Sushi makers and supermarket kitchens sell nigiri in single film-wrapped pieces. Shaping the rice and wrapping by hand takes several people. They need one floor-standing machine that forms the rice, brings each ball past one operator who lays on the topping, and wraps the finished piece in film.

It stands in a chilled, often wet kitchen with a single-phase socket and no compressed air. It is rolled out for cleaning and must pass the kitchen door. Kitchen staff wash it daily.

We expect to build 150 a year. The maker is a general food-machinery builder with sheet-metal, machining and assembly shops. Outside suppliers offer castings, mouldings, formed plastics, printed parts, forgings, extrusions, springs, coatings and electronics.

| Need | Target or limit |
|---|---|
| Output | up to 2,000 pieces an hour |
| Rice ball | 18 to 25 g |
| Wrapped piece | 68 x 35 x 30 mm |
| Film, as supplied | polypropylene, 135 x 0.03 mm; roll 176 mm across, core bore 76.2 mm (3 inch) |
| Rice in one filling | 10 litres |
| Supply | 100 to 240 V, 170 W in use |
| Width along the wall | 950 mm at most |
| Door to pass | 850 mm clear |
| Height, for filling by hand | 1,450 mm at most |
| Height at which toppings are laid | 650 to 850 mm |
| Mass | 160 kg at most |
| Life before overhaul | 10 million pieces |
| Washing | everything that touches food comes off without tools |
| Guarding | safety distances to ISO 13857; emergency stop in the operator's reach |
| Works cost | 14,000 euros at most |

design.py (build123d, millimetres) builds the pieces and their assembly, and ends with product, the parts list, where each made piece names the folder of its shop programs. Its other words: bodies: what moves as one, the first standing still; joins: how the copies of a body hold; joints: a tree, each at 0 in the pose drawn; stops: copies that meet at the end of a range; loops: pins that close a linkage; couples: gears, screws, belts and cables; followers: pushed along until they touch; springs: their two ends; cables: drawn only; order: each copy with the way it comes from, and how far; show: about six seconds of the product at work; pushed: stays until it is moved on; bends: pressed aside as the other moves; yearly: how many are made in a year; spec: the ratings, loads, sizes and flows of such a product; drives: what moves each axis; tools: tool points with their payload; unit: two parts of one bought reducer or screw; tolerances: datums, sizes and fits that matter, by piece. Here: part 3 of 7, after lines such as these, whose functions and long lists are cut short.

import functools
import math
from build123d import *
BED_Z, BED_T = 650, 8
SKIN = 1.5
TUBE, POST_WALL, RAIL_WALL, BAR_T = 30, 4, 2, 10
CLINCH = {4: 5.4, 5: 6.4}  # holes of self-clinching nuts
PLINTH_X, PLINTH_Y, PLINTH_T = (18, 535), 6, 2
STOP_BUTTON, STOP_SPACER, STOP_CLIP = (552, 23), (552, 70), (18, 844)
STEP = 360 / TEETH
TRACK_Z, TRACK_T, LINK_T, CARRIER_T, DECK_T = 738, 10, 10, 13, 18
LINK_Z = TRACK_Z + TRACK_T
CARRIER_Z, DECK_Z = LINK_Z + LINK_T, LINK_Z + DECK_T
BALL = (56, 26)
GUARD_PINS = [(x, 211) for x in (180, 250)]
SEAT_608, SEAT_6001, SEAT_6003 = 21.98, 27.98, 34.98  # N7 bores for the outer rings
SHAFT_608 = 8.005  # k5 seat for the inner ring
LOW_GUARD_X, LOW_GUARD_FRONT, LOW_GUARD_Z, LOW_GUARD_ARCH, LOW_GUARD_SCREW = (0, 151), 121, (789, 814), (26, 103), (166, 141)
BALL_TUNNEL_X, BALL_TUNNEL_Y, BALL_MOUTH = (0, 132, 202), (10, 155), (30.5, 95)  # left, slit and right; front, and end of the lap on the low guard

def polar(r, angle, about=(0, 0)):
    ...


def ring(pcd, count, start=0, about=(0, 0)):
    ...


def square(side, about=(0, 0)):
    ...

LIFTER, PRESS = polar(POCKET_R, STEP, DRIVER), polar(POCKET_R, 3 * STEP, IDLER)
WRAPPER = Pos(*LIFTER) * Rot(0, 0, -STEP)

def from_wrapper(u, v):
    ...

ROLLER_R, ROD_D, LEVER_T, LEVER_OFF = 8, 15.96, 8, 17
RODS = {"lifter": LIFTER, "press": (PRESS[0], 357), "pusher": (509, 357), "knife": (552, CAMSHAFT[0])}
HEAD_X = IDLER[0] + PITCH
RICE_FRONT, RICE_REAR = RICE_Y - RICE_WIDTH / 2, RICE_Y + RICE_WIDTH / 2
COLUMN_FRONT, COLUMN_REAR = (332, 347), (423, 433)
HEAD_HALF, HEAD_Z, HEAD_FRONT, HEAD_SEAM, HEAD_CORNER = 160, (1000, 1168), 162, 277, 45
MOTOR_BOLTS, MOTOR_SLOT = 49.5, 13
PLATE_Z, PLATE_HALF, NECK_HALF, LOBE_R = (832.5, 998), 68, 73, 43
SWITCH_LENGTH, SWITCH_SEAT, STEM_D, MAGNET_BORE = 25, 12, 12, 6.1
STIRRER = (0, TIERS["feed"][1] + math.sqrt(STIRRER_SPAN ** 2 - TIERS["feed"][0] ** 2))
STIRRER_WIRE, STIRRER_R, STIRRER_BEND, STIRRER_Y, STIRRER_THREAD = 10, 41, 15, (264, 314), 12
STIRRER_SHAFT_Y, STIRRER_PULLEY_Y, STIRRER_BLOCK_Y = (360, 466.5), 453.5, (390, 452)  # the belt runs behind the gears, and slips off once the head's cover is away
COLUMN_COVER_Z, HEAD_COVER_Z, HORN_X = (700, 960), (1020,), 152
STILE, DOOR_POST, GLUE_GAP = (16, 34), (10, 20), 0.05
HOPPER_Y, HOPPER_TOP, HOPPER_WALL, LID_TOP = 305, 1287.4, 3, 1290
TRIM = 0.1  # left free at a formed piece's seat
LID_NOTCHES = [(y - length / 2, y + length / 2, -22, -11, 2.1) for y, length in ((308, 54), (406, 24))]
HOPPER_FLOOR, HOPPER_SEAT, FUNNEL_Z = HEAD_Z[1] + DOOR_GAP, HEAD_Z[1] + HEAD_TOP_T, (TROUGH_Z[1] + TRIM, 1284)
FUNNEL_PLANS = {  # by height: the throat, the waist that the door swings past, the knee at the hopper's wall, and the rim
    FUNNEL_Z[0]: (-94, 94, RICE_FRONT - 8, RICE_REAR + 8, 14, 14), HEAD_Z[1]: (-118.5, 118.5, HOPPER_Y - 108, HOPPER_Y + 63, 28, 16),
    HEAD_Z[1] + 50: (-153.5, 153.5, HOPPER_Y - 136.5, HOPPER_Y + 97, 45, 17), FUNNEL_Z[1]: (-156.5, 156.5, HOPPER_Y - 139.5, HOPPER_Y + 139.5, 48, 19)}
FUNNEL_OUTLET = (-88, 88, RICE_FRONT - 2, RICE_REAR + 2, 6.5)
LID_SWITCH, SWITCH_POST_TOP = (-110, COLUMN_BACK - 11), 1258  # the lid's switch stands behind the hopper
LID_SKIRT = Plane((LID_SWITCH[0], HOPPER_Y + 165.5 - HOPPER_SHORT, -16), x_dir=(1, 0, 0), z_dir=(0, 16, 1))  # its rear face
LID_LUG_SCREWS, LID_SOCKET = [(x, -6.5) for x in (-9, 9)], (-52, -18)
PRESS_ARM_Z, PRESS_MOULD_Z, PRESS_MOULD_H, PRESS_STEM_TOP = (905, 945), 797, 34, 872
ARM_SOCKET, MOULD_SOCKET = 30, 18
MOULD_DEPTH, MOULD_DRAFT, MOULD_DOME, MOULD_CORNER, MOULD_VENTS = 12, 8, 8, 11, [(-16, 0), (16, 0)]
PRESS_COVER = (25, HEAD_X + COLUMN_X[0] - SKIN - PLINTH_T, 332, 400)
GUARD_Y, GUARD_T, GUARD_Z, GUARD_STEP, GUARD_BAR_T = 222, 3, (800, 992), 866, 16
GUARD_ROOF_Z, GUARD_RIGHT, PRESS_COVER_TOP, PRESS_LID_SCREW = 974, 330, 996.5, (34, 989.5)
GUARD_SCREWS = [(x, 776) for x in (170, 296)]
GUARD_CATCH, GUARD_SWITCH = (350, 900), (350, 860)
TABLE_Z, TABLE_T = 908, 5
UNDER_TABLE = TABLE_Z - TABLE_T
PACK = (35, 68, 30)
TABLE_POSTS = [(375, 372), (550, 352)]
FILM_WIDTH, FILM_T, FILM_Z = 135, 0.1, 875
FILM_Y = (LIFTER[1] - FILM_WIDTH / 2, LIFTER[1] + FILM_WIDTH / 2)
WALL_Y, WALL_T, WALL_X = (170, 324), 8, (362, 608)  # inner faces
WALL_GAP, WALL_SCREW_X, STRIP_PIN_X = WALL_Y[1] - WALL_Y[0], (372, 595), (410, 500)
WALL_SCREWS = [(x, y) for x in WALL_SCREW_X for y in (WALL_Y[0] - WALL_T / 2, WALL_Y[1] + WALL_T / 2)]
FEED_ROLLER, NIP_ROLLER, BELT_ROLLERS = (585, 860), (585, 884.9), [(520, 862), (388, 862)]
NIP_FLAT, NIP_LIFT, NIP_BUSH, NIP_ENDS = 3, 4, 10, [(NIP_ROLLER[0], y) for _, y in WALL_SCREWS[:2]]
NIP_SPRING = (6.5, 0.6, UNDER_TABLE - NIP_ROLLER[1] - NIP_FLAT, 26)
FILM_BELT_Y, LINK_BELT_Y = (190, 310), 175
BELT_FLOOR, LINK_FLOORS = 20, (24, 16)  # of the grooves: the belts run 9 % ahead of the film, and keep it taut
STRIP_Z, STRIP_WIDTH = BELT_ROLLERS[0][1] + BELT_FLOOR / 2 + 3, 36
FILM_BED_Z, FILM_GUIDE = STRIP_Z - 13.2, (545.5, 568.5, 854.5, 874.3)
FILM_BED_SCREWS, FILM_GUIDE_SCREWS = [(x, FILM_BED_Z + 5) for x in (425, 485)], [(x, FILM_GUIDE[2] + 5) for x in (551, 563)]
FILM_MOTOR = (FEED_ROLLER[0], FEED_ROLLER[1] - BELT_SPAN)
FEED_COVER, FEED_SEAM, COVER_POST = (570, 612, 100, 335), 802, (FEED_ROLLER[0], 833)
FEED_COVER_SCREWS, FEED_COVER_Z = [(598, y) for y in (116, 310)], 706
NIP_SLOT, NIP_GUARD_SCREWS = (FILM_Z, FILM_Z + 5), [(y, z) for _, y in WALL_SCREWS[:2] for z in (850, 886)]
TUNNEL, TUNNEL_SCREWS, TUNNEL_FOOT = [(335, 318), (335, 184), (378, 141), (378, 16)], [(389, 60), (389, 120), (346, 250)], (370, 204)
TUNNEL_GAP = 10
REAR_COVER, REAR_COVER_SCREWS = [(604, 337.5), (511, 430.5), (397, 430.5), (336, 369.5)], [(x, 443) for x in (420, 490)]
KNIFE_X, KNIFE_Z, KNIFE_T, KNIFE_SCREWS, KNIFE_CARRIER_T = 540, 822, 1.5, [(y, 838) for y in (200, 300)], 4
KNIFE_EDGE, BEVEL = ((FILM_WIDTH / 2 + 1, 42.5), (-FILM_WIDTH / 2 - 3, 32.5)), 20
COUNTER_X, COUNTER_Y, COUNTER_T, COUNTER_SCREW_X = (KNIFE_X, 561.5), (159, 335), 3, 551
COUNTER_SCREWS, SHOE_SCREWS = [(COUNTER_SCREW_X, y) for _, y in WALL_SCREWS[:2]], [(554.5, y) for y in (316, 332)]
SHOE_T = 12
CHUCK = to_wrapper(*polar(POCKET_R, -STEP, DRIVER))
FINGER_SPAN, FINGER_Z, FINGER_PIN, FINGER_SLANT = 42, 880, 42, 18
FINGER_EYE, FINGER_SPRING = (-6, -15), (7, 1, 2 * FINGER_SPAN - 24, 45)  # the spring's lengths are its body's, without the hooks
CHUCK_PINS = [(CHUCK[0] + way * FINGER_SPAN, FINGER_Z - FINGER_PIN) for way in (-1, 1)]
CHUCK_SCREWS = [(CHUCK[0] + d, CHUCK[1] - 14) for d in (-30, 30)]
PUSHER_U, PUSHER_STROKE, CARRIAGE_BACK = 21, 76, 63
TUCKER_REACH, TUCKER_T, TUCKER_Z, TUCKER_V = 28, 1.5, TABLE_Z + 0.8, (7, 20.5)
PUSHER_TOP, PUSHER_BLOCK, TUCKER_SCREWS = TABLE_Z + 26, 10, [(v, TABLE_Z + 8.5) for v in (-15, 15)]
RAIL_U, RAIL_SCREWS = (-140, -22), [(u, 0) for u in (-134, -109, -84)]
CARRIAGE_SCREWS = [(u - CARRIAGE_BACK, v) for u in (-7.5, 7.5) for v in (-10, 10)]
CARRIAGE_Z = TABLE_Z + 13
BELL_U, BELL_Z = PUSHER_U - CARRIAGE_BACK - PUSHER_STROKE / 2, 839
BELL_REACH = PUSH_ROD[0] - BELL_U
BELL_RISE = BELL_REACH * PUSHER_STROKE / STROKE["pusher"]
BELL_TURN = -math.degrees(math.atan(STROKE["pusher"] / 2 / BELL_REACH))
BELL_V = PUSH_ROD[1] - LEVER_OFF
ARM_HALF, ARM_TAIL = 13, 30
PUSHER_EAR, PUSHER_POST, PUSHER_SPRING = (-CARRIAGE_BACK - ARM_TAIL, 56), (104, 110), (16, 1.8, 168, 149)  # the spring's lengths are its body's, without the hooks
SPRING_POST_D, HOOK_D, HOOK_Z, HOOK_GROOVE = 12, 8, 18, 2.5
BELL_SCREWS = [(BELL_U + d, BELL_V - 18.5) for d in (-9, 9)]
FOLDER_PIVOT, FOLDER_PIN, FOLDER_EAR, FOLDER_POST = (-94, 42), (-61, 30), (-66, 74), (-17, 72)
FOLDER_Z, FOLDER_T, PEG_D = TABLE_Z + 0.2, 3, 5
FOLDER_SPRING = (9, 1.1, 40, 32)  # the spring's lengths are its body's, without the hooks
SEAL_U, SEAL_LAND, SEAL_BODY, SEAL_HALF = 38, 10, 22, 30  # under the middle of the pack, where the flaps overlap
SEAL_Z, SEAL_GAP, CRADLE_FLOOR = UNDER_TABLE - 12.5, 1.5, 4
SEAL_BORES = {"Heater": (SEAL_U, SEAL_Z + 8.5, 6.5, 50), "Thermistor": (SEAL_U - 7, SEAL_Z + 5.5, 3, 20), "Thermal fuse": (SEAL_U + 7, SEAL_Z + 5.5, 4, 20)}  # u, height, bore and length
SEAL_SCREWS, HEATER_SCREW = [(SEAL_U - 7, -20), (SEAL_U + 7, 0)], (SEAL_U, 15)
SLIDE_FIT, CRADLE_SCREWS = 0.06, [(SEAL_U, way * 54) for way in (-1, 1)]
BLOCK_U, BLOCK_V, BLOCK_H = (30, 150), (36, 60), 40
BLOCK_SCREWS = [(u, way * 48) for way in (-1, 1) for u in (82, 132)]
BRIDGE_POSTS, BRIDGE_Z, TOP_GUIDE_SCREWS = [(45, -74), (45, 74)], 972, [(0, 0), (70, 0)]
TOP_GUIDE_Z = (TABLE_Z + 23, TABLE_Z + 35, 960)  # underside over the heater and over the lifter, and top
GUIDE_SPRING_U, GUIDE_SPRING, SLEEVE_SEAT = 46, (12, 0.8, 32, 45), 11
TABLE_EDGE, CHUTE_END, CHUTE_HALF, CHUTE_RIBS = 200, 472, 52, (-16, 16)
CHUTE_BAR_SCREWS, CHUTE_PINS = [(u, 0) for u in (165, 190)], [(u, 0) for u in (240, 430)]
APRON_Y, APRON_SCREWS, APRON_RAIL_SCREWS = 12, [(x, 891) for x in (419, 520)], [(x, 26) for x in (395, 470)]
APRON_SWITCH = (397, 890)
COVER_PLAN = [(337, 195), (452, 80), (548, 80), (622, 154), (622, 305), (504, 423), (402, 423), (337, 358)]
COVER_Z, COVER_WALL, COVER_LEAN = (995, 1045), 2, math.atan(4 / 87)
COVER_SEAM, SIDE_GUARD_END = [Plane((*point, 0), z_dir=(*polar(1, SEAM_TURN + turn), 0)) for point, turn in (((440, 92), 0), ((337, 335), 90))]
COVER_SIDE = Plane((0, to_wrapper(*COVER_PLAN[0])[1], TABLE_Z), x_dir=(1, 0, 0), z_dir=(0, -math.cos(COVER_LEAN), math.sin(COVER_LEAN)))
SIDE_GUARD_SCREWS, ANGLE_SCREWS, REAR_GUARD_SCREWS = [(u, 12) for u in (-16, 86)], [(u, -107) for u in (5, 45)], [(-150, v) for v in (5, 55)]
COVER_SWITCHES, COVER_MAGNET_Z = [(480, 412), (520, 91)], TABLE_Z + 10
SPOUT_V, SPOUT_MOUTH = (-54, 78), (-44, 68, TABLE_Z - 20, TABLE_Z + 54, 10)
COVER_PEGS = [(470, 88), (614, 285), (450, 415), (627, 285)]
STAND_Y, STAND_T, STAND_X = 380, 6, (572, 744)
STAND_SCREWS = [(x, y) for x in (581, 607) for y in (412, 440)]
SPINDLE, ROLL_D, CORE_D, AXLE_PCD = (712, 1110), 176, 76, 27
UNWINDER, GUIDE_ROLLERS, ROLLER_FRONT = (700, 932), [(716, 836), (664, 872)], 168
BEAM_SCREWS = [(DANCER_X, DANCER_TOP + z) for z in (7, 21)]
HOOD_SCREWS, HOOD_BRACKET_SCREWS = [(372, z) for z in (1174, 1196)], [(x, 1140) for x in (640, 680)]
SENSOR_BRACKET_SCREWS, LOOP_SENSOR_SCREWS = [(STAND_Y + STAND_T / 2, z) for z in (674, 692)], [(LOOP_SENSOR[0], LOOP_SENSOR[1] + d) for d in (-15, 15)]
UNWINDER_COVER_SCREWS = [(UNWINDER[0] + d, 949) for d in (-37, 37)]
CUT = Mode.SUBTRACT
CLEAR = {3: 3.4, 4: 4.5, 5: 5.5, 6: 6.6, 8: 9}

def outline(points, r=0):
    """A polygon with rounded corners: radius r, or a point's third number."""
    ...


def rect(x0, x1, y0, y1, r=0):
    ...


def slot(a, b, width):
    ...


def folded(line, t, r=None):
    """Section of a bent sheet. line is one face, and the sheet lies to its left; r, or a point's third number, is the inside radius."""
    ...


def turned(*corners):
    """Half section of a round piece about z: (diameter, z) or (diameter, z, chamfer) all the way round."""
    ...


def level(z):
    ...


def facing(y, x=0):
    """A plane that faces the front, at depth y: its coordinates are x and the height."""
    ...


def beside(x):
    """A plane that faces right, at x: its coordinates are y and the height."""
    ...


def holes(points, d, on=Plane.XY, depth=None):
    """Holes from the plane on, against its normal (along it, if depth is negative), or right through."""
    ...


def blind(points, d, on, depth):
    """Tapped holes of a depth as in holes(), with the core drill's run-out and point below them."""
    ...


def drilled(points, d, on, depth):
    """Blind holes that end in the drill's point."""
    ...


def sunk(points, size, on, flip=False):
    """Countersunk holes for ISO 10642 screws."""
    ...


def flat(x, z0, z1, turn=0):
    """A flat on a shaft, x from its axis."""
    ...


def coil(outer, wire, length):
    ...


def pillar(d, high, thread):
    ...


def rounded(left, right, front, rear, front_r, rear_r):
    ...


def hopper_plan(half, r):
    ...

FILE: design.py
def funnel_plan(z, wall):
    """A level section, from the throat on the trough up to the rim."""
    heights = list(FUNNEL_PLANS)
    low, high = next(pair for pair in zip(heights, heights[1:]) if pair[1] >= min(z, FUNNEL_Z[1]))
    slopes = [(b - a) / (high - low) for a, b in zip(FUNNEL_PLANS[low], FUNNEL_PLANS[high])]
    return rounded(*[a + slope * (z - low) - way * wall * math.hypot(1, slope) for a, slope, way in zip(FUNNEL_PLANS[low], slopes, (-1, 1, -1, 1, 1, 1))])


def funnel_body(wall, past=0):
    throat, waist, knee, rim = FUNNEL_PLANS
    with BuildPart() as body:
        loft([level(z) * funnel_plan(z, wall) for z in (throat + wall, waist + wall / 3, knee + wall / 3, rim + past)], ruled=True)  # an even wall bends higher up inside
    return body.part


def make_funnel():
    """With the trough it holds 10 litres of rice. No wall is flatter than 55 degrees; the stirrer's stem comes through the rear one."""
    with BuildPart() as part:
        add(funnel_body(0))
        add(funnel_body(HOPPER_WALL, 1), mode=CUT)
        extrude(level(FUNNEL_Z[0] - 1) * rect(*FUNNEL_OUTLET), amount=HOPPER_WALL + 1.5, mode=CUT)
        holes([STIRRER], STIRRER_WIRE + 2.5, facing(STIRRER_SHAFT_Y[0]), -30)
    return part.part


def hopper_body(wall, past=0):
    """The hopper's outside, or with wall its inside, from its floor to the rim."""
    seat, floor = HOPPER_SEAT + 2 * TRIM + wall, HOPPER_FLOOR + wall
    plans = {floor: (140, 39.5), seat: (141.5, 41), seat + 1: (156, 47), HOPPER_TOP + past: (161 + past * 0.046, 52 + past * 0.046)}
    with BuildPart() as body:
        loft([level(z) * hopper_plan(half - wall, r - wall) for z, (half, r) in plans.items()], ruled=True)
        for z, r in ((floor, 7), (seat + 1, 5)):
            fillet(body.edges().filter_by_position(Axis.Z, z - 0.1, z + 0.1), r - wall)
    return body.part


def hopper_opening():
    """In the hopper's floor; it centres the funnel."""
    return level(HOPPER_FLOOR) * funnel_plan(HOPPER_FLOOR + HOPPER_WALL, -1)


def make_hopper():
    with BuildPart() as part:
        add(hopper_body(0))
        add(hopper_body(HOPPER_WALL, 1), mode=CUT)
        extrude(hopper_opening(), amount=HOPPER_WALL + 0.5, both=True, mode=CUT)
    return part.part


def lid_body(wall, past=0):
    with BuildPart() as body:
        loft([level(-16 - past) * hopper_plan(165.5 - wall + past * 0.06, 56 - wall), level(-wall) * hopper_plan(164.5 - wall, 55 - wall)], ruled=True)
        fillet(body.edges().group_by(Axis.Z)[-1], 3.5 - wall)
        loft([level(-2 - wall) * hopper_plan(150 + wall * 0.3, 42), level(0.01 - wall) * hopper_plan(153 + wall * 0.3, 45)], ruled=True, mode=CUT)
    return body.part


def make_hopper_lid():
    with BuildPart() as part:
        add(lid_body(0))
        add(lid_body(2.5, 1), mode=CUT)
        for notch in LID_NOTCHES:
            extrude(beside(162.1) * rect(*notch), amount=6, mode=CUT)
        holes(LID_LUG_SCREWS, CLEAR[3], LID_SKIRT.offset(1), 5)
    return part.part


def make_lid_lug():
    """Its socket drops over the switch's post, so the lid cannot be tipped: it lifts straight, and the switch opens before the rim is free."""
    (x, y), (mouth, roof) = LID_SWITCH, LID_SOCKET
    with BuildPart() as part:
        extrude(level(mouth) * rect(x - 14, x + 14, y - 10.8, y + 10.8, 3), amount=-mouth - 4)
        extrude(LID_SKIRT * rect(-20, 20, -20, 0.6), amount=-10, mode=CUT)
        revolve(Pos(x, y) * turned((0, mouth), (18.2, mouth), (16.6, mouth + 0.8), (16.6, roof), (6, roof), (6, roof + 4), (0, roof + 4)), Axis((x, y, 0), (0, 0, 1)), mode=CUT)
        holes(LID_LUG_SCREWS, 4, LID_SKIRT, -9)  # for heat-set inserts
    return part.part


def make_press_arm():
    reach, (low, top) = RODS["press"][1] - PRESS[1], PRESS_ARM_Z
    with BuildPart() as part:
        extrude(rect(-23, 23, -22, reach + 20, 8), amount=top - low)
        extrude(rect(-23, 23, -22, 50, 8), amount=low - PRESS_STEM_TOP, dir=(0, 0, -1))
        for y, z in ((reach, 0), (0, PRESS_STEM_TOP - low)):
            holes([(0, y)], 16, level(z), -ARM_SOCKET)
            holes([(y, z + ARM_SOCKET / 2)], 5, beside(0))
    return part.part


def make_press_stem():
    high = PRESS_STEM_TOP - PRESS_MOULD_Z - PRESS_MOULD_H
    top = high + ARM_SOCKET - 1
    with BuildPart() as part:
        revolve(turned((0, -MOULD_SOCKET), (17.9, -MOULD_SOCKET, 0.8), (17.9, high - 22), (28, high - 22, 1), (28, high, 1), (ROD_D, high), (ROD_D, top, 0.8), (0, top)))
        holes([(0, high + ARM_SOCKET / 2)], 5, beside(0))
        holes([(0, -MOULD_SOCKET / 2)], 6, beside(0).rotated((0, 0, STEP)))
    return part.part


def mould_cavity():
    """As large as the pocket at its mouth; drafted and domed."""
    with BuildPart() as cavity:
        with BuildSketch():
            RectangleRounded(BALL[0] + 2, BALL[1] + 2, MOULD_CORNER)
        extrude(amount=MOULD_DEPTH, taper=MOULD_DRAFT)
        fillet(cavity.edges().group_by(Axis.Z)[-1], MOULD_DOME)
    return cavity.part


def make_press_mould():
    """One thumb screw holds it on the stem, square to the pocket. Two vents let the ball go."""
    with BuildPart() as part:
        with BuildSketch():
            RectangleRounded(BALL[0] + 8, BALL[1] + 8, 14)
        extrude(amount=PRESS_MOULD_H)
        add(mould_cavity(), mode=CUT)
        holes(MOULD_VENTS, 2.5)
        holes([(0, 0)], 18, level(PRESS_MOULD_H), MOULD_SOCKET)
        holes([(0, PRESS_MOULD_H - MOULD_SOCKET / 2)], CLEAR[6], facing(0), BALL[1])
    return part.part


def make_press_cover():
    """Its flange lies under the rear screws of the column's cover."""
    left, right, front, rear = PRESS_COVER
    with BuildPart() as part:
        extrude(level(BED_Z + 1) * folded([(right, COLUMN_REAR[1] + 5), (right, rear), (left, rear), (left, front), (PRESS[0] - 28, front)], PLINTH_T), amount=PRESS_COVER_TOP - BED_Z - 1)
        extrude(level(PRESS_COVER_TOP) * rect(left - 1, PRESS[0], front - 1, front + 8), amount=-1.5, mode=CUT)  # room for the lid's bend
        holes([PRESS_LID_SCREW], 4, facing(front), 3)
        holes([(sum(COLUMN_REAR) / 2, z) for z in COLUMN_COVER_Z], CLEAR[4], beside(right), -3)
        holes([GUARD_CATCH], CLINCH[4], beside(left), -3)
        holes([GUARD_SWITCH], 8, beside(left), -3)
    return part.part


def make_press_lid():
    """Lies on the press cover, beside the head."""
    _, _, front, rear = PRESS_COVER
    left, right, top = 6, HEAD_X - HEAD_HALF - 0.5, PRESS_COVER_TOP + PLINTH_T
    with BuildPart() as part:
        extrude(beside(left + 5) * folded([(rear, top), (front - PLINTH_T, top), (front - PLINTH_T, top - 14)], PLINTH_T), amount=right - left - 5)
        extrude(facing(rear) * folded([(left + 6, top), (left, top), (left, top - 14)], PLINTH_T), amount=rear - front - 3)
        holes([PRESS_LID_SCREW], CLEAR[4], facing(front), -3)
    return part.part


def guard_section():
    left, face = PRESS_COVER[0] - GUARD_T, GUARD_Y - GUARD_T
    return folded([(left, GUARD_CATCH[0] + 14), (left, face, 4), (46, face, 4), (58, face - 27, 16), (108, face - 27, 16), (124, face, 6), (GUARD_RIGHT, face)], GUARD_T)


def parted_by_guard(area):
    """What is left of a level area before and behind the front guard, from front to rear."""
    with BuildSketch() as sketch:
        add(area)
        add(offset(guard_section(), GLUE_GAP, mode=Mode.PRIVATE), mode=CUT)
    return sketch.faces().sort_by(Axis.Y)


def make_front_guard():
    """Bent hot round the press; right of the low guard it reaches down to the island."""
    left, tab = PRESS_COVER[0] - GUARD_T, LOW_GUARD_X[1] - 18
    with BuildPart() as part:
        extrude(level(GUARD_Z[0]) * guard_section(), amount=GUARD_Z[1] - GUARD_Z[0])
        extrude(facing(GUARD_Y) * outline([(tab, GUARD_Z[0] + 1), (tab, DECK_Z + 1, 4), (GUARD_RIGHT, DECK_Z + 1, 4), (GUARD_RIGHT, GUARD_Z[0] + 1)]), amount=GUARD_T)
        extrude(facing(GUARD_Y + 1) * rect(168, GUARD_RIGHT + 10, GUARD_STEP, GUARD_Z[1] + 20, 8), amount=5, mode=CUT)
        extrude(beside(left) * rect(300, 400, GUARD_ROOF_Z + GUARD_T, GUARD_Z[1] + 20, 8), amount=GUARD_T, mode=CUT)  # passes under the press lid
        holes(GUARD_SCREWS, CLEAR[4], facing(GUARD_Y), -4)
        holes([GUARD_CATCH], CLEAR[4], beside(left), -4)
        holes([GUARD_SWITCH], MAGNET_BORE, beside(left), -4)
    return part.part


def make_guard_roof():
    """Closes the front guard over the press."""
    with BuildPart() as part:
        extrude(parted_by_guard(rect(PRESS_COVER[0] - 1, 136, GUARD_Y - 29, PRESS_COVER[2] - 3))[-1], amount=GUARD_T, dir=(0, 0, 1))
    return part.part


def make_guard_ledge():
    """Closes the gap between the front guard's step and the rollers, over the shutters' tails."""
    with BuildPart() as part:
        with BuildSketch():
            add(rect(-125, 102, GUARD_Y + GLUE_GAP, RICE_REAR - 2, 2))
            add(rect(-PLATE_HALF - 5, PLATE_HALF + 5, RICE_FRONT - 16, RICE_REAR + 10, 2), mode=CUT)
        extrude(amount=GUARD_T)
    return part.part


def make_guard_bar():
    """Stands on the island with two pins, and lifts off with the guard."""
    with BuildPart() as part:
        extrude(rect(160, 306, GUARD_Y - GUARD_T - GUARD_BAR_T, GUARD_Y - GUARD_T, 2), amount=20)
        holes(GUARD_PINS, 5)
        holes([(x, z - LINK_Z - DECK_T) for x, z in GUARD_SCREWS], CLEAR[4], facing(GUARD_Y))
    return part.part


def make_guard_handle():
    with BuildPart() as part:
        extrude(rect(GUARD_Y - 22, GUARD_Y + 30, 856, 952, 8), amount=GUARD_T)
    return part.part


def make_low_guard():
    """A tunnel over the carriers from the press forward. It is glued to the front guard, whose switch so watches both."""
    (left, right), front, rear, (lip, top), t, r = LOW_GUARD_X, LOW_GUARD_FRONT, PRESS_COVER[2], LOW_GUARD_Z, GUARD_T, 6
    start, face, foot = front + 2 * t + 2, GUARD_Y - GUARD_T - GLUE_GAP, DECK_Z + 2 * t + 1
    with BuildPart() as part:
        extrude(level(top - t) * parted_by_guard(rect(left + r + t, right - r - t, front + 2 * t, rear))[0], amount=t, dir=(0, 0, 1))
        extrude(facing(rear - 8) * folded([(left + 10, top), (left, top), (left, DECK_Z + 1)], t, r), amount=rear - 8 - start)
        extrude(level(DECK_Z + 1) * folded([(PRESS_COVER[0] - t, rear), (left, rear), (left, rear - 9)], t), amount=top - r - t - DECK_Z - 3)
        extrude(facing(face) * folded([(right, foot), (right, top), (right - 10, top)], t, r), amount=face - start)
        extrude(facing(start + 24) * folded([(right - t, foot), (right - t, DECK_Z), (LOW_GUARD_SCREW[0] + 10, DECK_Z)], t), amount=24)
        extrude(beside(left + 11) * folded([(start, top), (front, top), (front, CARRIER_Z + CARRIER_T + 3)], t), amount=right - left - 22)
        extrude(facing(front + t) * rect(*LOW_GUARD_ARCH, DECK_Z - 6, lip, 6), amount=t, mode=CUT)  # the balls pass with 5 to spare
        holes([LOW_GUARD_SCREW], CLEAR[4], level(DECK_Z), -4)
    return part.part


def make_ball_tunnel():
    """Glued on the low guard, it leads the balls past two places. From its mouth, which is too narrow for a hand, it is 203 to the mould.
    The mouth lies forward of the pockets' line, as the chain's front run swings forward while a ball passes."""
    (left, slit, right), (front, lap), (lip, under), t = BALL_TUNNEL_X, BALL_TUNNEL_Y, LOW_GUARD_Z, GUARD_T
    rear, top, over = LOW_GUARD_FRONT - GLUE_GAP, under + t, CARRIER_Z + CARRIER_T + 3
    with BuildPart() as part:
        extrude(level(under) * rect(left + 2 * t, right - 2 * t, front + 2 * t, rear - 2 * t), amount=t)
        extrude(level(under) * rect(left + 2 * t, slit - 2, rear - 20, lap), amount=t)
        extrude(facing(LOW_GUARD_FRONT + 6) * folded([(left + 8, top), (left, top), (left, DECK_Z + 1)], t), amount=LOW_GUARD_FRONT - front - 2)
        extrude(beside(left + 8) * folded([(front + 8, top), (front, top), (front, DECK_Z + 1)], t), amount=right - left - 16)
        extrude(beside(slit + 2) * folded([(rear, over), (rear, top), (rear - 8, top)], t), amount=right - slit - 10)
        extrude(facing(rear - 8) * folded([(right, over), (right, top), (right - 8, top)], t), amount=rear - front - 16)
        extrude(beside(right - t - 1) * rect(*BALL_MOUTH, DECK_Z - 6, lip, 6), amount=t + 2, mode=CUT)
    return part.part


# Wrapper

def on_table(points):
    return [from_wrapper(*p) for p in points]


def both_sides(point):
    return [point, (point[0], -point[1])]


def seal_plan(width, gap, r):
    return rect(SEAL_U - width / 2 - gap, SEAL_U + width / 2 + gap, -SEAL_HALF - gap, SEAL_HALF + gap, r)


def make_wrapper_table():
    top, window = level(TABLE_T), Plane(WRAPPER)
    with BuildPart() as part:
        extrude(outline([(378, APRON_Y), (533, APRON_Y), (533, 44), (548, 59), (555, 59), from_wrapper(TABLE_EDGE, SPOUT_V[0] - 4), from_wrapper(TABLE_EDGE, SPOUT_V[1] + 3), (626, 196),
                         (626, 268), (634, 276), (634, 300), (506, 428), (398, 428), (335, 365), (335, 190), (378, 147)], 2), amount=TABLE_T)
        extrude(window * rect(-PACK[0] / 2 - 1.5, PACK[0] / 2 + 1.5, -PACK[1] / 2 - 2, PACK[1] / 2 + 2, 4), amount=TABLE_T, mode=CUT)
        extrude(window * seal_plan(SEAL_LAND, SEAL_GAP, 2), amount=TABLE_T, mode=CUT)
        extrude(window * rect(BELL_U - 22, BELL_U + 66, BELL_V - 2, BELL_V + LEVER_T + 2, 3), amount=TABLE_T, mode=CUT)
        sunk([*TABLE_POSTS, *on_table(CHUTE_BAR_SCREWS)], 6, top)
        sunk([STOP_SPACER, *on_table(BELL_SCREWS)], 5, top)
        sunk([*WALL_SCREWS, *on_table(CRADLE_SCREWS)], 4, top)
        sunk(on_table([*BRIDGE_POSTS, PUSHER_POST]), 5, Plane.XY, flip=True)
        holes(on_table(RAIL_SCREWS), 3)
        holes([*on_table(both_sides(FOLDER_POST)), *COVER_PEGS], PEG_D)
        holes([*on_table([*CHUCK_SCREWS, *ANGLE_SCREWS, *REAR_GUARD_SCREWS]), *APRON_RAIL_SCREWS, *TUNNEL_SCREWS], 4)
        holes(COUNTER_SCREWS, 5)  # for the key that sets the counter knife
        holes(COVER_SWITCHES, 8)
        holes(on_table(BLOCK_SCREWS), 5)
        holes(on_table(both_sides(FOLDER_PIVOT)), 6)
    return part.part


def make_table_post():
    return pillar(20, UNDER_TABLE - BED_Z, 6)


def film_wall(edge):
    """One of the two walls that hang under the table and carry the film rollers; z = 0 is its inner face."""
    left, right = WALL_X
    top = [(right, UNDER_TABLE, 0), (568, UNDER_TABLE, 0), (568, FILM_Z), (left + 18, FILM_Z), (left + 18, UNDER_TABLE, 0), (left, UNDER_TABLE, 0)]
    with BuildPart() as part:
        extrude(outline([*top, (left, 848), *edge], 5.5), amount=WALL_T)
        holes(BELT_ROLLERS, 10)
        extrude(slot((NIP_ROLLER[0], NIP_ROLLER[1] - 1), (NIP_ROLLER[0], TABLE_Z), 8.2), amount=WALL_T, mode=CUT)
        holes([FEED_ROLLER], 18)
        holes([FEED_ROLLER], SEAT_608, depth=-7)
        blind([(x, WALL_T / 2) for x in WALL_SCREW_X], 4, facing(UNDER_TABLE), -9)
        blind([(COUNTER_SCREW_X, WALL_T / 2)], 4, facing(FILM_Z), -8)
        blind([(z, WALL_T / 2) for _, z in NIP_GUARD_SCREWS[:2]], 4, beside(right), 7)
        drilled([(x, WALL_T / 2) for x in STRIP_PIN_X], 3, facing(FILM_Z), -8)
        holes([*FILM_BED_SCREWS, *FILM_GUIDE_SCREWS], CLEAR[4])
    return part.part


def make_front_wall():
    with BuildPart() as part:
        add(film_wall([(563, 848), (563, FILM_MOTOR[1] - 23), (WALL_X[1], FILM_MOTOR[1] - 23)]))
        holes([FILM_MOTOR], 23.5)  # NEMA 17, with 0.6 of play each way to tighten the belt
        holes(square(31, FILM_MOTOR), 4.2)
        holes([COVER_POST], CLEAR[5])
    return part.part


def make_rear_wall():
    return mirror(film_wall([(563, 848), (568, 842), (WALL_X[1], 842)]), Plane.XY)


def belt_groove(d, floor, y):
    z = WALL_Y[1] - y
    return (d, z - 1.6), (floor, z - 1.6), (floor, z + 1.6), (d, z + 1.6)


def make_feed_roller():
    collar, end = WALL_Y[1] - FILM_Y[0] + 2, WALL_Y[1] - 84
    with BuildPart() as part:
        revolve(turned((0, -7), (SHAFT_608, -7, 0.5), (SHAFT_608, 0), (12, 0), (12, 2), (24.6, 2, 1), (24.6, collar), (29, collar), *belt_groove(29, LINK_FLOORS[0], LINK_BELT_Y),  # knurled under its sleeve
                       (29, WALL_GAP - 2), (12, WALL_GAP - 2), (12, WALL_GAP), (SHAFT_608, WALL_GAP), (SHAFT_608, WALL_GAP + 7), (7.97, WALL_GAP + 8), (7.97, end, 0.5), (0, end)))
        flat(3.5, WALL_GAP + 15, end + 1)
    return part.part


def make_feed_sleeve():
    return coil(30, 3, FILM_WIDTH + 4)


def make_nip_roller():
    """Turns on its axle in two bushes."""
    near, far, seat = 1.2, WALL_GAP - 1.2, NIP_BUSH + 2
    with BuildPart() as part:
        revolve(turned((10, near, 0.4), (20, near, 0.5), (20, WALL_GAP - 10), (15, WALL_GAP - 10), (15, far), (10, far, 0.4), (10, far - seat), (9.8, far - seat), (9.8, near + seat), (10, near + seat)))
    return part.part

def make_nip_axle():
    """Floats in the walls' slots. Two springs and its weight nip the film with 18 N; it lifts by 4 to clear a wrap."""
    near, far, end = NIP_BUSH + 0.4, WALL_GAP - NIP_BUSH - 0.4, WALL_GAP + WALL_T
    with BuildPart() as part:
        revolve(turned((0, -WALL_T), (7.95, -WALL_T, 0.5), (7.95, near), (9, near), (9, far), (7.95, far), (7.95, end, 0.5), (0, end)))
        for z in (-WALL_T, WALL_GAP):
            flat(NIP_FLAT, z, z + WALL_T)
            holes([(0, z + WALL_T / 2)], 3, beside(0))
    return part.part


def make_nip_spring():
    return coil(*NIP_SPRING[:3])


def make_belt_roller():
    grooves = [*[p for y in FILM_BELT_Y[::-1] for p in belt_groove(24, BELT_FLOOR, y)], *belt_groove(24, LINK_FLOORS[1], LINK_BELT_Y)]
    with BuildPart() as part:
        revolve(turned((0, -7), (7.95, -7, 0.5), (7.95, 1.2), (24, 1.2, 0.5), *grooves, (24, WALL_GAP - 1.2, 0.5), (7.95, WALL_GAP - 1.2), (7.95, WALL_GAP + 7, 0.5), (0, WALL_GAP + 7)))
    return part.part


def make_film_strip():
    """Lies on a belt by its weight, located by two pins, and nips the film's edge; the lip leads the film in."""
    with BuildPart() as part:
        extrude(facing(STRIP_WIDTH / 2) * folded([(390, 0), (BELT_ROLLERS[0][0] + 1, 0), (KNIFE_X - 6, 6)], 2), amount=STRIP_WIDTH)
        holes([(x, way * (STRIP_WIDTH - WALL_T) / 2) for x in STRIP_PIN_X for way in (-1, 1)], 3.5)
    return part.part


def end_threads(points):
    """For the screws that come through both walls."""
    for y, depth in zip(WALL_Y, (10, -10)):
        blind(points, 4, facing(y), depth)


def make_film_bed():
    """Carries the belts and the sheet of film; the piece rises through its window."""
    with BuildPart() as part:
        extrude(level(FILM_BED_Z) * rect(402, 506, *WALL_Y), amount=10)
        extrude(WRAPPER * rect(-21, 21, -38, 38, 6), amount=FILM_Z, mode=CUT)
        end_threads(FILM_BED_SCREWS)
    return part.part


def make_film_guide():
    """Leads the film from the feed roller under the counter knife."""
    left, right, low, top = FILM_GUIDE
    with BuildPart() as part:
        extrude(facing(WALL_Y[1]) * outline([(left, low), (right, low), (right, top - 3), (right - 3, top), (left, top)]), amount=WALL_GAP)
        extrude(level(top - 5) * rect(left, right, WALL_Y[0], LINK_BELT_Y + 4), amount=5, mode=CUT)
        end_threads(FILM_GUIDE_SCREWS)
    return part.part


def make_knife_carrier():
    """Sits on the knife rod: one flange carries the blade, the other the pins that open the chuck."""
    (x, y), t = RODS["knife"], KNIFE_CARRIER_T
    face, (near, far) = CHUCK[1] + 1.75, (CHUCK[0] - FINGER_SPAN - 9, CHUCK[0] + FINGER_SPAN + 9)
    tail = SHOE_SCREWS[1][1] + 7
    with BuildPart() as part:
        extrude(outline([from_wrapper(near, face + 2 * t), from_wrapper(far, face + 2 * t), (x + 9, y - 14, 6), (x + 9, tail, 3), (KNIFE_X + 2 * t, tail, 3), (KNIFE_X + 2 * t, FILM_Y[0] - 8, 6), (*from_wrapper(near + 40, face + 36), 8), from_wrapper(near, face + 36)]), amount=t)
        extrude(facing(FILM_Y[1] + 3) * folded([(KNIFE_X, 24), (KNIFE_X, 0), (KNIFE_X + 10, 0)], t), amount=FILM_WIDTH + 6)
        extrude(WRAPPER * (beside(near) * folded([(face, 24), (face, 0), (face + 10, 0)], t)), amount=far - near)
        holes([(x, y)], CLEAR[8])
        holes(SHOE_SCREWS, CLEAR[4])
        holes([(y, z - KNIFE_Z) for y, z in KNIFE_SCREWS], 4, beside(KNIFE_X), -t)
        holes([(u, z - KNIFE_Z) for u, z in CHUCK_PINS], 6, Plane(WRAPPER * facing(face).location), t)
    return part.part


def make_knife_shoe():
    """Its spring plunger bears on a post of the table, and swings the blade about its rod against the counter knife with 11 N or more."""
    x, y = TABLE_POSTS[1]
    with BuildPart() as part:
        extrude(rect(x - 17, x + 24, SHOE_SCREWS[0][1] - 8, y + 9, 3), amount=SHOE_T)
        extrude(slot((x, y), (x, y + 20), 21), amount=SHOE_T, mode=CUT)
        holes(SHOE_SCREWS, 4)
        holes([(y, SHOE_T / 2)], 6, beside(x), -24)
    return part.part


def make_knife():
    """Its sloping edge shears the film against the counter knife; the ear beside the film never leaves that knife."""
    (rear, high), (front, low) = KNIFE_EDGE
    slope, run = math.degrees(math.atan2(high - low, rear - front)), KNIFE_T / math.tan(math.radians(BEVEL))
    with BuildPart() as part:
        extrude(outline([(rear + 5, 0), (rear + 5, high + 9.5), (rear + 1.5, high + 9.5), (rear + 1.5, high - 5), (rear, high - 5), *KNIFE_EDGE, (front, 0)]), amount=KNIFE_T)
        holes([(y - LIFTER[1], z - KNIFE_Z - 8) for y, z in KNIFE_SCREWS], CLEAR[4])
        extrude(Pos(rear, high) * Rot(0, 0, slope) * (beside(0.5) * outline([(-run, 0), (0, 0), (0, KNIFE_T)])), amount=2 * FILM_WIDTH, dir=Vector(front - rear, low - high).normalized(), mode=CUT)
    return part.part


def make_counter_knife():
    """Its wide holes let it be set against the blade, through the table: its front end 0.2 further in, so that the edges cross. Drawn parallel"""
    (left, right), (front, rear) = COUNTER_X, COUNTER_Y
    lead = 1.5 / math.tan(math.radians(BEVEL))
    with BuildPart() as part:
        extrude(facing(rear) * outline([(left, 0), (right - lead, 0), (right, 1.5), (right, COUNTER_T), (left + COUNTER_T - 0.5, COUNTER_T), (left, 0.5)]), amount=rear - front)
        holes(COUNTER_SCREWS, 5)
    return part.part


def make_chuck_bracket():
    face = CHUCK[1] - 1.75
    with BuildPart() as part:
        extrude(beside(CHUCK[0] - 54) * folded([(face, FINGER_Z - 9), (face, UNDER_TABLE), (face - 24, UNDER_TABLE)], 3), amount=108)
        holes(CHUCK_SCREWS, CLEAR[4], level(UNDER_TABLE), 4)
        holes([(u, FINGER_Z) for u, _ in CHUCK_PINS], 6, facing(face))
    return part.part


def make_chuck_finger():
    """x points away from the piece. The pin rises along the slanting flank, and lets the spring swing the tip in."""
    flank = [polar(1, 180 - FINGER_SLANT, polar(far, 90 - FINGER_SLANT, (0, -FINGER_PIN))) for far in (-1, 18)]
    with BuildPart() as part:
        extrude(outline([(-10, 10), (-10, -55), (3, -102, 4), (15, -102, 4), (15, 10)], 8), amount=3)
        with BuildSketch():
            Polygon(*flank, (flank[0][0], flank[1][1]), align=None)
            offset(amount=5)
        extrude(amount=3, mode=CUT)
        holes([(0, 0)], 8.2)
        holes([FINGER_EYE], 3)
    return part.part


def make_finger_spring():
    """Close-wound with initial tension; a hook at each end passes through a finger's eye."""
    return coil(*FINGER_SPRING[:3])


def make_pusher_spring():
    """Close-wound with initial tension; a full loop at each end lies in a spring post's groove."""
    return coil(*PUSHER_SPRING[:3])


def make_spring_post():
    """Holds the pusher's spring clear above the arm, the folder's pins and the table."""
    d, low, high = SPRING_POST_D, HOOK_Z - HOOK_GROOVE / 2, HOOK_Z + HOOK_GROOVE / 2
    with BuildPart() as part:
        revolve(turned((0, 0), (d, 0, 0.5), (d, low), (HOOK_D, low), (HOOK_D, high), (d, high), (d, HOOK_Z + 4, 0.5), (0, HOOK_Z + 4)))
        blind([(0, 0)], 5, Plane.XY, -13)
    return part.part


def make_pusher():
    """From the tucker's pushing face. The ramps behind it open the folders as it draws back."""
    narrow, wide, floor = FOLDER_PIN[1] - 4, 34, 7
    low, top = [z - CARRIAGE_Z for z in (FOLDER_Z + FOLDER_T + 0.4, PUSHER_TOP)]
    half = [(-TUCKER_T, wide, 0), (-6, wide, 3), (-21, narrow, 8), (-84, narrow, 2)]
    with BuildPart() as part:
        extrude(level(low) * outline([*half, *[(u, -v, r) for u, v, r in reversed(half)]]), amount=top - low)
        for z, way in ((0, -1), (floor, 1)):
            extrude(level(z) * rect(-90, -PUSHER_BLOCK, -40, 40), amount=way * 12, mode=CUT)
        extrude(level(low) * rect(-20, 0, -TUCKER_V[0], TUCKER_V[0]), amount=TABLE_Z + 9 - CARRIAGE_Z - low, mode=CUT)
        holes(CARRIAGE_SCREWS, CLEAR[3])
        holes([(v, z - CARRIAGE_Z) for v, z in TUCKER_SCREWS], CLEAR[3], beside(0), PUSHER_BLOCK)
    return part.part


def make_tucker():
    """Its prongs pass the lift pad's wings and, once the pad has dropped, lay the rear flap 10 past the pack's middle before its face pushes.
    The front flap is wiped back under them, and both flaps lie on the seal plate when the prongs draw out."""
    (inner, outer), knee = TUCKER_V, TUCKER_Z + 4
    with BuildPart() as part:
        extrude(facing(outer) * folded([(-TUCKER_T, knee), (-TUCKER_T, TUCKER_Z), (8, TUCKER_Z)], TUCKER_T), amount=2 * outer)
        extrude(beside(-TUCKER_T) * rect(-33, 33, knee, PUSHER_TOP, 2), amount=TUCKER_T)
        extrude(beside(-5) * rect(-inner, inner, TABLE_Z - 5, TABLE_Z + 9, 1), amount=20, mode=CUT)
        for way in (-1, 1):
            extrude(level(TUCKER_Z) * outline([(8, way * inner, 0), (TUCKER_REACH, way * inner), (TUCKER_REACH, way * outer), (8, way * outer, 0)], 3), amount=TUCKER_T, dir=(0, 0, 1))
        holes(TUCKER_SCREWS, 3, beside(0), TUCKER_T)
    return part.part


def make_pusher_arm():
    """Its tail carries the spring's post far back, so that the spring is long for its stroke."""
    face, rise = BELL_V - 1.5, BELL_Z + BELL_RISE - CARRIAGE_Z - 7
    (u, v), root, half = PUSHER_EAR, -CARRIAGE_BACK - ARM_HALF, SPRING_POST_D / 2 + 2
    with BuildPart() as part:
        extrude(beside(root) * folded([(-16, 0), (face, 0), (face, rise + 9)], 3), amount=2 * ARM_HALF)
        extrude(outline([(root, v + 2 * half, 0), (u - half, v + half), (u - half, v - half), (root, v - 2 * half, 0)], 5), amount=3)
        holes(CARRIAGE_SCREWS, CLEAR[3])
        holes([(-CARRIAGE_BACK, rise)], 6, facing(face), -4)
        holes([PUSHER_EAR], CLEAR[5])
    return part.part


def make_bell_crank():
    """The pusher rod's roller lifts the short arm, and the long arm draws the pusher back against its spring."""
    reach, rise = [arm / math.cos(math.radians(BELL_TURN)) + 8 for arm in (BELL_REACH, BELL_RISE)]
    r = ROLLER_R
    with BuildPart() as part:
        extrude(outline([(-20, -20, 19), (21, -20, 19), (21, r, 5), (reach, r, 3), (reach, r + 13, 6), (r + 22, r + 22, 10), (r + 12, rise, 6), (r, rise, 3), (r, 40, 30), (-20, 14, 18)]), amount=LEVER_T)
        holes([(0, 0)], 24)
    return part.part


def make_bell_block():
    high = UNDER_TABLE - BELL_Z
    with BuildPart() as part:
        extrude(outline([(-16, high), (-16, -16, 15), (16, -16, 15), (16, high)]), amount=20)
        holes([(0, 0)], 12)
        blind([(u - BELL_U, 10) for u, _ in BELL_SCREWS], 5, facing(high), -12)
    return part.part


def make_end_folder():
    (pu, pv), (eu, ev) = FOLDER_PIVOT, FOLDER_EAR
    with BuildPart() as part:
        extrude(outline([(pu - 9, pv + 8, 8), (pu - 9, pv - 10, 8), (FOLDER_PIN[0] - 6, 23), (-18, 23), (-16, 21, 1), (17, 21), (17, 46), (eu + 12, 46, 8), (eu + 6, ev + 6, 5), (eu - 4, ev + 6, 5)], 3), amount=FOLDER_T)
        holes([FOLDER_PIVOT], 8.2)
        holes([FOLDER_PIN, FOLDER_EAR], PEG_D)
    return part.part


def make_grooved_pin():
    """Follows the pusher's ramp, or takes a spring's hook in its groove. Its shank is knurled."""
    with BuildPart() as part:
        revolve(turned((0, -3), (PEG_D + 0.04, -3, 0.3), (PEG_D + 0.04, 0), (8, 0, 0.3), (8, 5), (6, 5), (6, 7), (8, 7), (8, 15, 0.5), (0, 15)))
    return part.part


def make_folder_spring():
    """Close-wound with initial tension; an open hook at each end lies in a pin's groove."""
    return coil(*FOLDER_SPRING[:3])


def make_seal_plate():
    """A block of 40 J/K that is kept at 150 C, with its land flush in the table. Heater, thermistor and fuse lie in its bores, so they follow it within 10 K.
    It warms up in 90 s; at full speed the packs and the air take 35 W of the heater's 60."""
    with BuildPart() as part:
        extrude(level(SEAL_Z) * seal_plan(SEAL_BODY, 0, 1), amount=UNDER_TABLE - SEAL_GAP - SEAL_Z)
        extrude(level(SEAL_Z) * seal_plan(SEAL_LAND, 0, 1), amount=TABLE_Z - SEAL_Z)
        for u, z, d, length in SEAL_BORES.values():
            drilled([(u, z)], d, facing(SEAL_HALF), -length)
        blind(SEAL_SCREWS, 3, level(SEAL_Z), -7)
        holes([HEATER_SCREW], 3, level(SEAL_Z), -7)
    return part.part


def make_heater_cradle():
    """A trough that keeps the block's heat from the table and the film; the leads leave by its side."""
    left, right, end = SEAL_U - SEAL_BODY / 2 - 1, SEAL_U + SEAL_BODY / 2 + 1, CRADLE_SCREWS[1][1]
    with BuildPart() as part:
        extrude(level(SEAL_Z - CRADLE_FLOOR) * rect(left - 3, right + 3, -end - 6, end + 6, 4), amount=UNDER_TABLE - SEAL_Z + CRADLE_FLOOR)
        with BuildSketch(level(SEAL_Z)):
            add(rect(left, right, -SEAL_HALF - 3, end - 6, 3.5))
            add(rect(SEAL_U, right + 5, SEAL_HALF + 3, end - 6))
        extrude(amount=UNDER_TABLE - SEAL_Z, mode=CUT)
        holes(SEAL_SCREWS, CLEAR[3], level(SEAL_Z))
        holes(CRADLE_SCREWS, 4, level(UNDER_TABLE))
    return part.part


def make_guide_block():
    start, end = BLOCK_U
    half = (BLOCK_V[1] - BLOCK_V[0]) / 2
    with BuildPart() as part:
        extrude(outline([(start, 3 - half), (start + 12, -half), (end, -half), (end, half), (start + 12, half), (start, half - 3)], 3), amount=BLOCK_H)
        holes([(u, 0) for u, _ in BLOCK_SCREWS[:2]], CLEAR[5])
    return part.part


def make_bridge_post():
    return pillar(12, BRIDGE_Z - TABLE_Z, 5)


def make_bridge():
    u, v = BRIDGE_POSTS[1]
    half = [(-14, -16), (u - 14, -24), (u - 14, -v - 12), (u + 14, -v - 12), (u + 14, -24), (84, -16)]
    with BuildPart() as part:
        extrude(outline([*half, *[(x, -y) for x, y in reversed(half)]], 6), amount=4)
        holes(BRIDGE_POSTS, CLEAR[5])
        holes(TOP_GUIDE_SCREWS, SLEEVE_SEAT)
    return part.part


def make_guide_sleeve():
    """Pressed into the bridge; it is long enough that the top guide does not cock on its screws."""
    spigot = SLEEVE_SEAT + 0.08
    with BuildPart() as part:
        revolve(turned((8.2, -4), (spigot, -4, 0.4), (spigot, 0), (14, 0), (14, 14, 0.5), (8.2, 14, 0.4)))
    return part.part


def make_top_guide():
    """Floats on two shoulder screws: its spring and its weight press a pack of 23 to 32 on the heater with 5 to 8 N."""
    low, high, top = TOP_GUIDE_Z
    with BuildPart() as part:
        extrude(outline([(-20, high), (2, high, 20), (38, low, 20), (54, low), (60, high, 6), (140, high), (140, top), (-20, top)], 3), amount=40)
        blind([(u, 20) for u, _ in TOP_GUIDE_SCREWS], 6, facing(top), -11.5)
        holes([(GUIDE_SPRING_U, 20)], GUIDE_SPRING[0] + 0.5, facing(top), BRIDGE_Z - top - GUIDE_SPRING[2])
    return part.part


def make_guide_spring():
    return coil(*GUIDE_SPRING[:3])


def make_chute_bar():
    with BuildPart() as part:
        extrude(rect(CHUTE_BAR_SCREWS[0][0] - 10, CHUTE_PINS[1][0] + 10, -10, 10, 3), amount=BAR_T)
        holes(CHUTE_BAR_SCREWS, 6)
        holes(CHUTE_PINS, 5)
    return part.part


def make_chute_tray():
    with BuildPart() as part:
        extrude(beside(TABLE_EDGE + 2) * folded([(-CHUTE_HALF, 10), (-CHUTE_HALF, 0), (CHUTE_HALF, 0), (CHUTE_HALF, 10)], 2), amount=CHUTE_END - TABLE_EDGE - 2)
        holes(CHUTE_PINS, 5.5)
    return part.part


def make_chute():
    half = BLOCK_V[0] + 3
    with BuildPart() as part:
        extrude(beside(BLOCK_U[1] + 2) * folded([(-half, 28), (-half, 0), (half, 0), (half, 28)], 3), amount=CHUTE_END - BLOCK_U[1] - 5)
        extrude(level(-1) * rect(BLOCK_U[1], TABLE_EDGE + 1, -50, 50), amount=8, mode=CUT)
        holes(CHUTE_PINS, 5.5)
    return part.part


def make_chute_rib():
    """The warm packs slide out on two of these."""
    start, end = TABLE_EDGE + 4, CHUTE_END - 3
    with BuildPart() as part:
        extrude(outline([(start, 0), (end, 0), (end, 4), (start + 30, 4), (start, 0.5)]), amount=GUARD_T)
    return part.part


def make_apron_rail():
    with BuildPart() as part:
        extrude(beside(383) * folded([(34, UNDER_TABLE), (APRON_Y, UNDER_TABLE), (APRON_Y, UNDER_TABLE - 22)], 2), amount=147)
        extrude(level(UNDER_TABLE) * rect(428, 505, 0, APRON_Y + 6, 2), amount=-22, mode=CUT)
        holes(APRON_RAIL_SCREWS, CLEAR[4], level(UNDER_TABLE), 3)
        holes(APRON_SCREWS, CLINCH[4], facing(APRON_Y), 3)
        holes([APRON_SWITCH], 8, facing(APRON_Y), 3)
    return part.part


def make_apron():
    with BuildPart() as part:
        extrude(rect(382, 533, LINK_Z + DECK_T + 2, UNDER_TABLE - 4, 5), amount=GUARD_T)
        holes(APRON_SCREWS, CLEAR[4])
        holes([APRON_SWITCH], MAGNET_BORE)
    return part.part


def make_tunnel_guard():
    """Bent hot; it hangs under the table's left edge, high enough for island, chain and track plate to slide out below it. The topped pieces pass under its front end."""
    (x, rear), (_, knee), (right, _), (_, front) = TUNNEL
    top, low, foot = UNDER_TABLE - 7, DECK_Z + TUNNEL_GAP, TUNNEL_FOOT[1] - 10
    with BuildPart() as part:
        extrude(level(low) * folded(TUNNEL, GUARD_T), amount=top - low)
        extrude(beside(x - 1) * outline([(front - 1, DECK_Z, 0), (122, DECK_Z, 0), (122, GUARD_Z[0]), (front - 1, GUARD_Z[0], 0)], 8), amount=50, mode=CUT)
        extrude(beside(x - 1) * outline([(GUARD_Y, DECK_Z, 0), (rear + 1, DECK_Z, 0), (rear + 1, 843, 0), (GUARD_Y, 843)], 8), amount=5, mode=CUT)
        extrude(beside(x - 1) * rect(foot - 3, GUARD_Y + 1, DECK_Z, low + 7), amount=5, mode=CUT)
        for face, start, end in ((right, 44, 130), (x, 200, 310)):
            extrude(facing(end) * folded([(face + 19, UNDER_TABLE), (face, UNDER_TABLE), (face, top)], GUARD_T), amount=end - start)
        extrude(facing(GUARD_Y) * folded([(x, low + 7), (x, low), (TUNNEL_FOOT[0] + 10, low)], GUARD_T), amount=GUARD_Y - foot)
        holes([*TUNNEL_SCREWS, TUNNEL_FOOT], CLEAR[4], level(top))
    return part.part


def inset(points, by, r):
    """A convex plan drawn in on all sides."""
    ways = [(Vector(*b) - Vector(*a)).normalized() for a, b in zip(points, [*points[1:], points[0]])]
    shifts = [(a + b) * (by / (1 + a.dot(b))) for a, b in zip([ways[-1], *ways], ways)]
    return outline([(x - s.Y, y + s.X) for (x, y), s in zip(points, shifts)], r)


def cover_spout(wall, past):
    foot, top = [WRAPPER * (level(z) * rect(140, TABLE_EDGE - 1 - lean, SPOUT_V[0] + lean, SPOUT_V[1] - lean, 9 - wall)) for z, lean in ((TABLE_Z - past, wall - past * 0.047), (TABLE_Z + 64 - wall, wall + 3))]
    with BuildPart() as spout:
        loft([foot, top], ruled=True)
        fillet(spout.edges().group_by(Axis.Z)[-1], 6 - wall)
    return spout.part


def cover_body(wall, past=0):
    (shoulder, top), crown = COVER_Z, [(428, 178), (470, 136), (540, 136), (572, 168), (572, 325), (545, 352), (428, 352)]
    with BuildPart() as body:
        loft([level(TABLE_Z - past) * inset(COVER_PLAN, wall - past * 0.047, 18 - wall + past * 0.047), level(shoulder - wall) * inset(COVER_PLAN, wall + 4, 14 - wall)], ruled=True)
        fillet(body.edges().group_by(Axis.Z)[-1], 6 - wall)
        loft([level(shoulder - wall) * inset(crown, wall, 22 - wall), level(top - wall) * inset(crown, wall + 4, 18 - wall)], ruled=True)
        fillet(body.edges().group_by(Axis.Z)[-1], 10 - wall)
        fillet(body.faces().filter_by(Plane.XY).sort_by(Axis.Z)[1].inner_wires()[0].edges(), 3 + wall)
        before, spout = body.part, cover_spout(wall, past)
        add(spout)
        fillet(new_edges(before, spout, combined=body.part).filter_by(lambda e: e.center().Z > TABLE_Z + 1), 3 + wall)
    return body.part


@functools.cache
def cover_shell():
    with BuildPart() as shell:
        add(cover_body(0))
        add(cover_body(COVER_WALL, 1), mode=CUT)
        split(bisect_by=level(TABLE_Z + TRIM))
    return shell.part


def make_wrapper_cover():
    """Lifts off beside the head. It has a magnet in front and one behind, so that a switch opens whichever way it is tipped."""
    with BuildPart() as part:
        add(cover_shell())
        split(bisect_by=COVER_SEAM.offset(0.5), keep=Keep.TOP)
        extrude(WRAPPER * (beside(170) * rect(*SPOUT_MOUTH)), amount=40, mode=CUT)
        for (x, y), way in zip(COVER_SWITCHES, (1, -1)):
            holes([(x, COVER_MAGNET_Z)], MAGNET_BORE, facing(y), way * 20)
    return part.part


def make_side_guard():
    """The rest of the same shape, under the head: it is screwed on, and comes out forward."""
    with BuildPart() as part:
        add(cover_shell())
        split(bisect_by=COVER_SEAM, keep=Keep.BOTTOM)
        split(bisect_by=SIDE_GUARD_END, keep=Keep.BOTTOM)
        holes(SIDE_GUARD_SCREWS, CLEAR[4], Plane(WRAPPER * COVER_SIDE.offset(1).location), 5)
    return part.part


def make_guard_angle():
    face = COVER_SIDE.offset(-COVER_WALL - TRIM)
    foot = COVER_SIDE.origin.Y + (COVER_WALL + TRIM) / math.cos(COVER_LEAN)
    (start, _), (end, _) = SIDE_GUARD_SCREWS
    with BuildPart() as part:
        extrude(beside(start - 10) * folded([(foot + 23 * math.tan(COVER_LEAN), TABLE_Z + 23), (foot, TABLE_Z), (foot + 23, TABLE_Z)], 2), amount=end - start + 20)
        holes(SIDE_GUARD_SCREWS, CLINCH[4], face, 3)
        holes(ANGLE_SCREWS, CLEAR[4], level(TABLE_Z), -3)
    return part.part


def make_guard_strip():
    (start, high), (end, _) = SIDE_GUARD_SCREWS
    with BuildPart() as part:
        extrude(rect(start - 7, end + 7, high - 9, high + 9, 1), amount=2)
        holes(SIDE_GUARD_SCREWS, CLEAR[4])
    return part.part


def make_rear_guard():
    """Closes the gap between the column and the wrapper's cover."""
    with BuildPart() as part:
        extrude(facing(70) * folded([(-164, COVER_Z[0] - 2), (-164, TABLE_Z), (-142, TABLE_Z)], 2), amount=78)
        holes(REAR_GUARD_SCREWS, CLEAR[4], level(TABLE_Z), -3)
    return part.part


def make_rear_cover():
    """Closes the room under the table from behind."""
    (right, back), (left, _) = REAR_COVER[1:3]
    with BuildPart() as part:
        extrude(level(BED_Z + 4) * folded(REAR_COVER, SKIN), amount=UNDER_TABLE - BED_Z - 4)
        extrude(beside(left + 6) * folded([(back - SKIN, BED_Z + 6), (back - SKIN, BED_Z), (back + 22, BED_Z)], SKIN), amount=right - left - 12)
        holes(REAR_COVER_SCREWS, CLEAR[4], level(BED_Z), -2)
    return part.part


def make_feed_cover():
    left, right, front, rear = FEED_COVER
    with BuildPart() as part:
        extrude(level(BED_Z + 0.5) * folded([(left, front), (right, front), (right, rear)], PLINTH_T), amount=FEED_SEAM - BED_Z - 1)
        holes([(y, FEED_COVER_Z) for _, y in FEED_COVER_SCREWS], CLEAR[4], beside(right), 3)
    return part.part


def make_cover_bracket():
    face, (x, _) = FEED_COVER[1] - PLINTH_T, FEED_COVER_SCREWS[0]
    with BuildPart() as part:
        extrude(facing(10) * folded([(x - 8, BED_Z), (face, BED_Z), (face, FEED_COVER_Z + 10)], PLINTH_T), amount=20)
        holes([(x, 0)], CLEAR[4], level(BED_Z), -3)
        holes([(0, FEED_COVER_Z)], CLINCH[4], beside(face), 3)
    return part.part


def make_belt_cover():
    left, right, front, _ = FEED_COVER
    with BuildPart() as part:
        extrude(level(FEED_SEAM) * folded([(left, front), (right, front), (right, WALL_Y[0] - WALL_T - 4)], PLINTH_T), amount=UNDER_TABLE - BAR_T - 2 - FEED_SEAM)
        holes([FEED_ROLLER], 10, facing(front), 3)
        holes([COVER_POST], CLEAR[5], facing(front), 3)
    return part.part


def make_cover_post():
    return pillar(12, WALL_Y[0] - WALL_T - FEED_COVER[2] - PLINTH_T, 5)


def make_nip_guard():
    """Closes the ends of the walls; the film comes in through a slot that takes no finger."""
    face, front, rear = WALL_X[1], WALL_Y[0] - WALL_T - 2, WALL_Y[1] + WALL_T
    with BuildPart() as part:
        extrude(beside(face) * outline([(front + 6, FEED_SEAM), (rear, FEED_SEAM), (rear, UNDER_TABLE - 1), (front, UNDER_TABLE - 1), (front, FEED_SEAM + 34), (front + 6, FEED_SEAM + 34)]), amount=PLINTH_T)
        extrude(level(FEED_SEAM) * folded([(face, front + 8), (face, front), (face + 26, front)], PLINTH_T), amount=31)
        extrude(beside(face) * rect(FILM_Y[0] - 4, FILM_Y[1] + 4, *NIP_SLOT, 2), amount=PLINTH_T, mode=CUT)
        holes(NIP_GUARD_SCREWS, CLEAR[4], beside(face), -3)
    return part.part

# Film stand

def make_film_plate():
    (left, right), (x, z), knee = STAND_X, SPINDLE, BED_Z + 15
    with BuildPart() as part:
        extrude(facing(STAND_Y + STAND_T) * outline([(left, knee, 0), (right, knee, 0), (right, z + 40), (612, z + 40), (612, 1100), (left, 1050)], 8), amount=STAND_T)
        extrude(beside(left) * folded([(STAND_Y, knee + 5), (STAND_Y, BED_Z), (450, BED_Z)], STAND_T, 9), amount=44)
        holes(STAND_SCREWS, CLEAR[6], level(BED_Z), -8)
        face = facing(STAND_Y)
        holes([SPINDLE], 12, face)
        holes([*ring(AXLE_PCD, 3, 90, SPINDLE), *GUIDE_ROLLERS], CLEAR[6], face)
        holes([UNWINDER], 22, face)
        holes([*square(MOTOR_BOLTS, UNWINDER), *UNWINDER_COVER_SCREWS], CLEAR[4], face)
        holes(BEAM_SCREWS, CLEAR[5], face)
        holes(HOOD_BRACKET_SCREWS, 4, face)
        blind(SENSOR_BRACKET_SCREWS, 3, beside(right), 8)
    return part.part


def make_gusset():
    """Welded between the film plate and its foot."""
    back, foot = STAND_Y + STAND_T, BED_Z + STAND_T
    with BuildPart() as part:
        extrude(outline([(back, foot + 10), (back + 10, foot), (448, foot), (448, foot + 8), (back + 8, 800), (back, 800)]), amount=STAND_T)
    return part.part
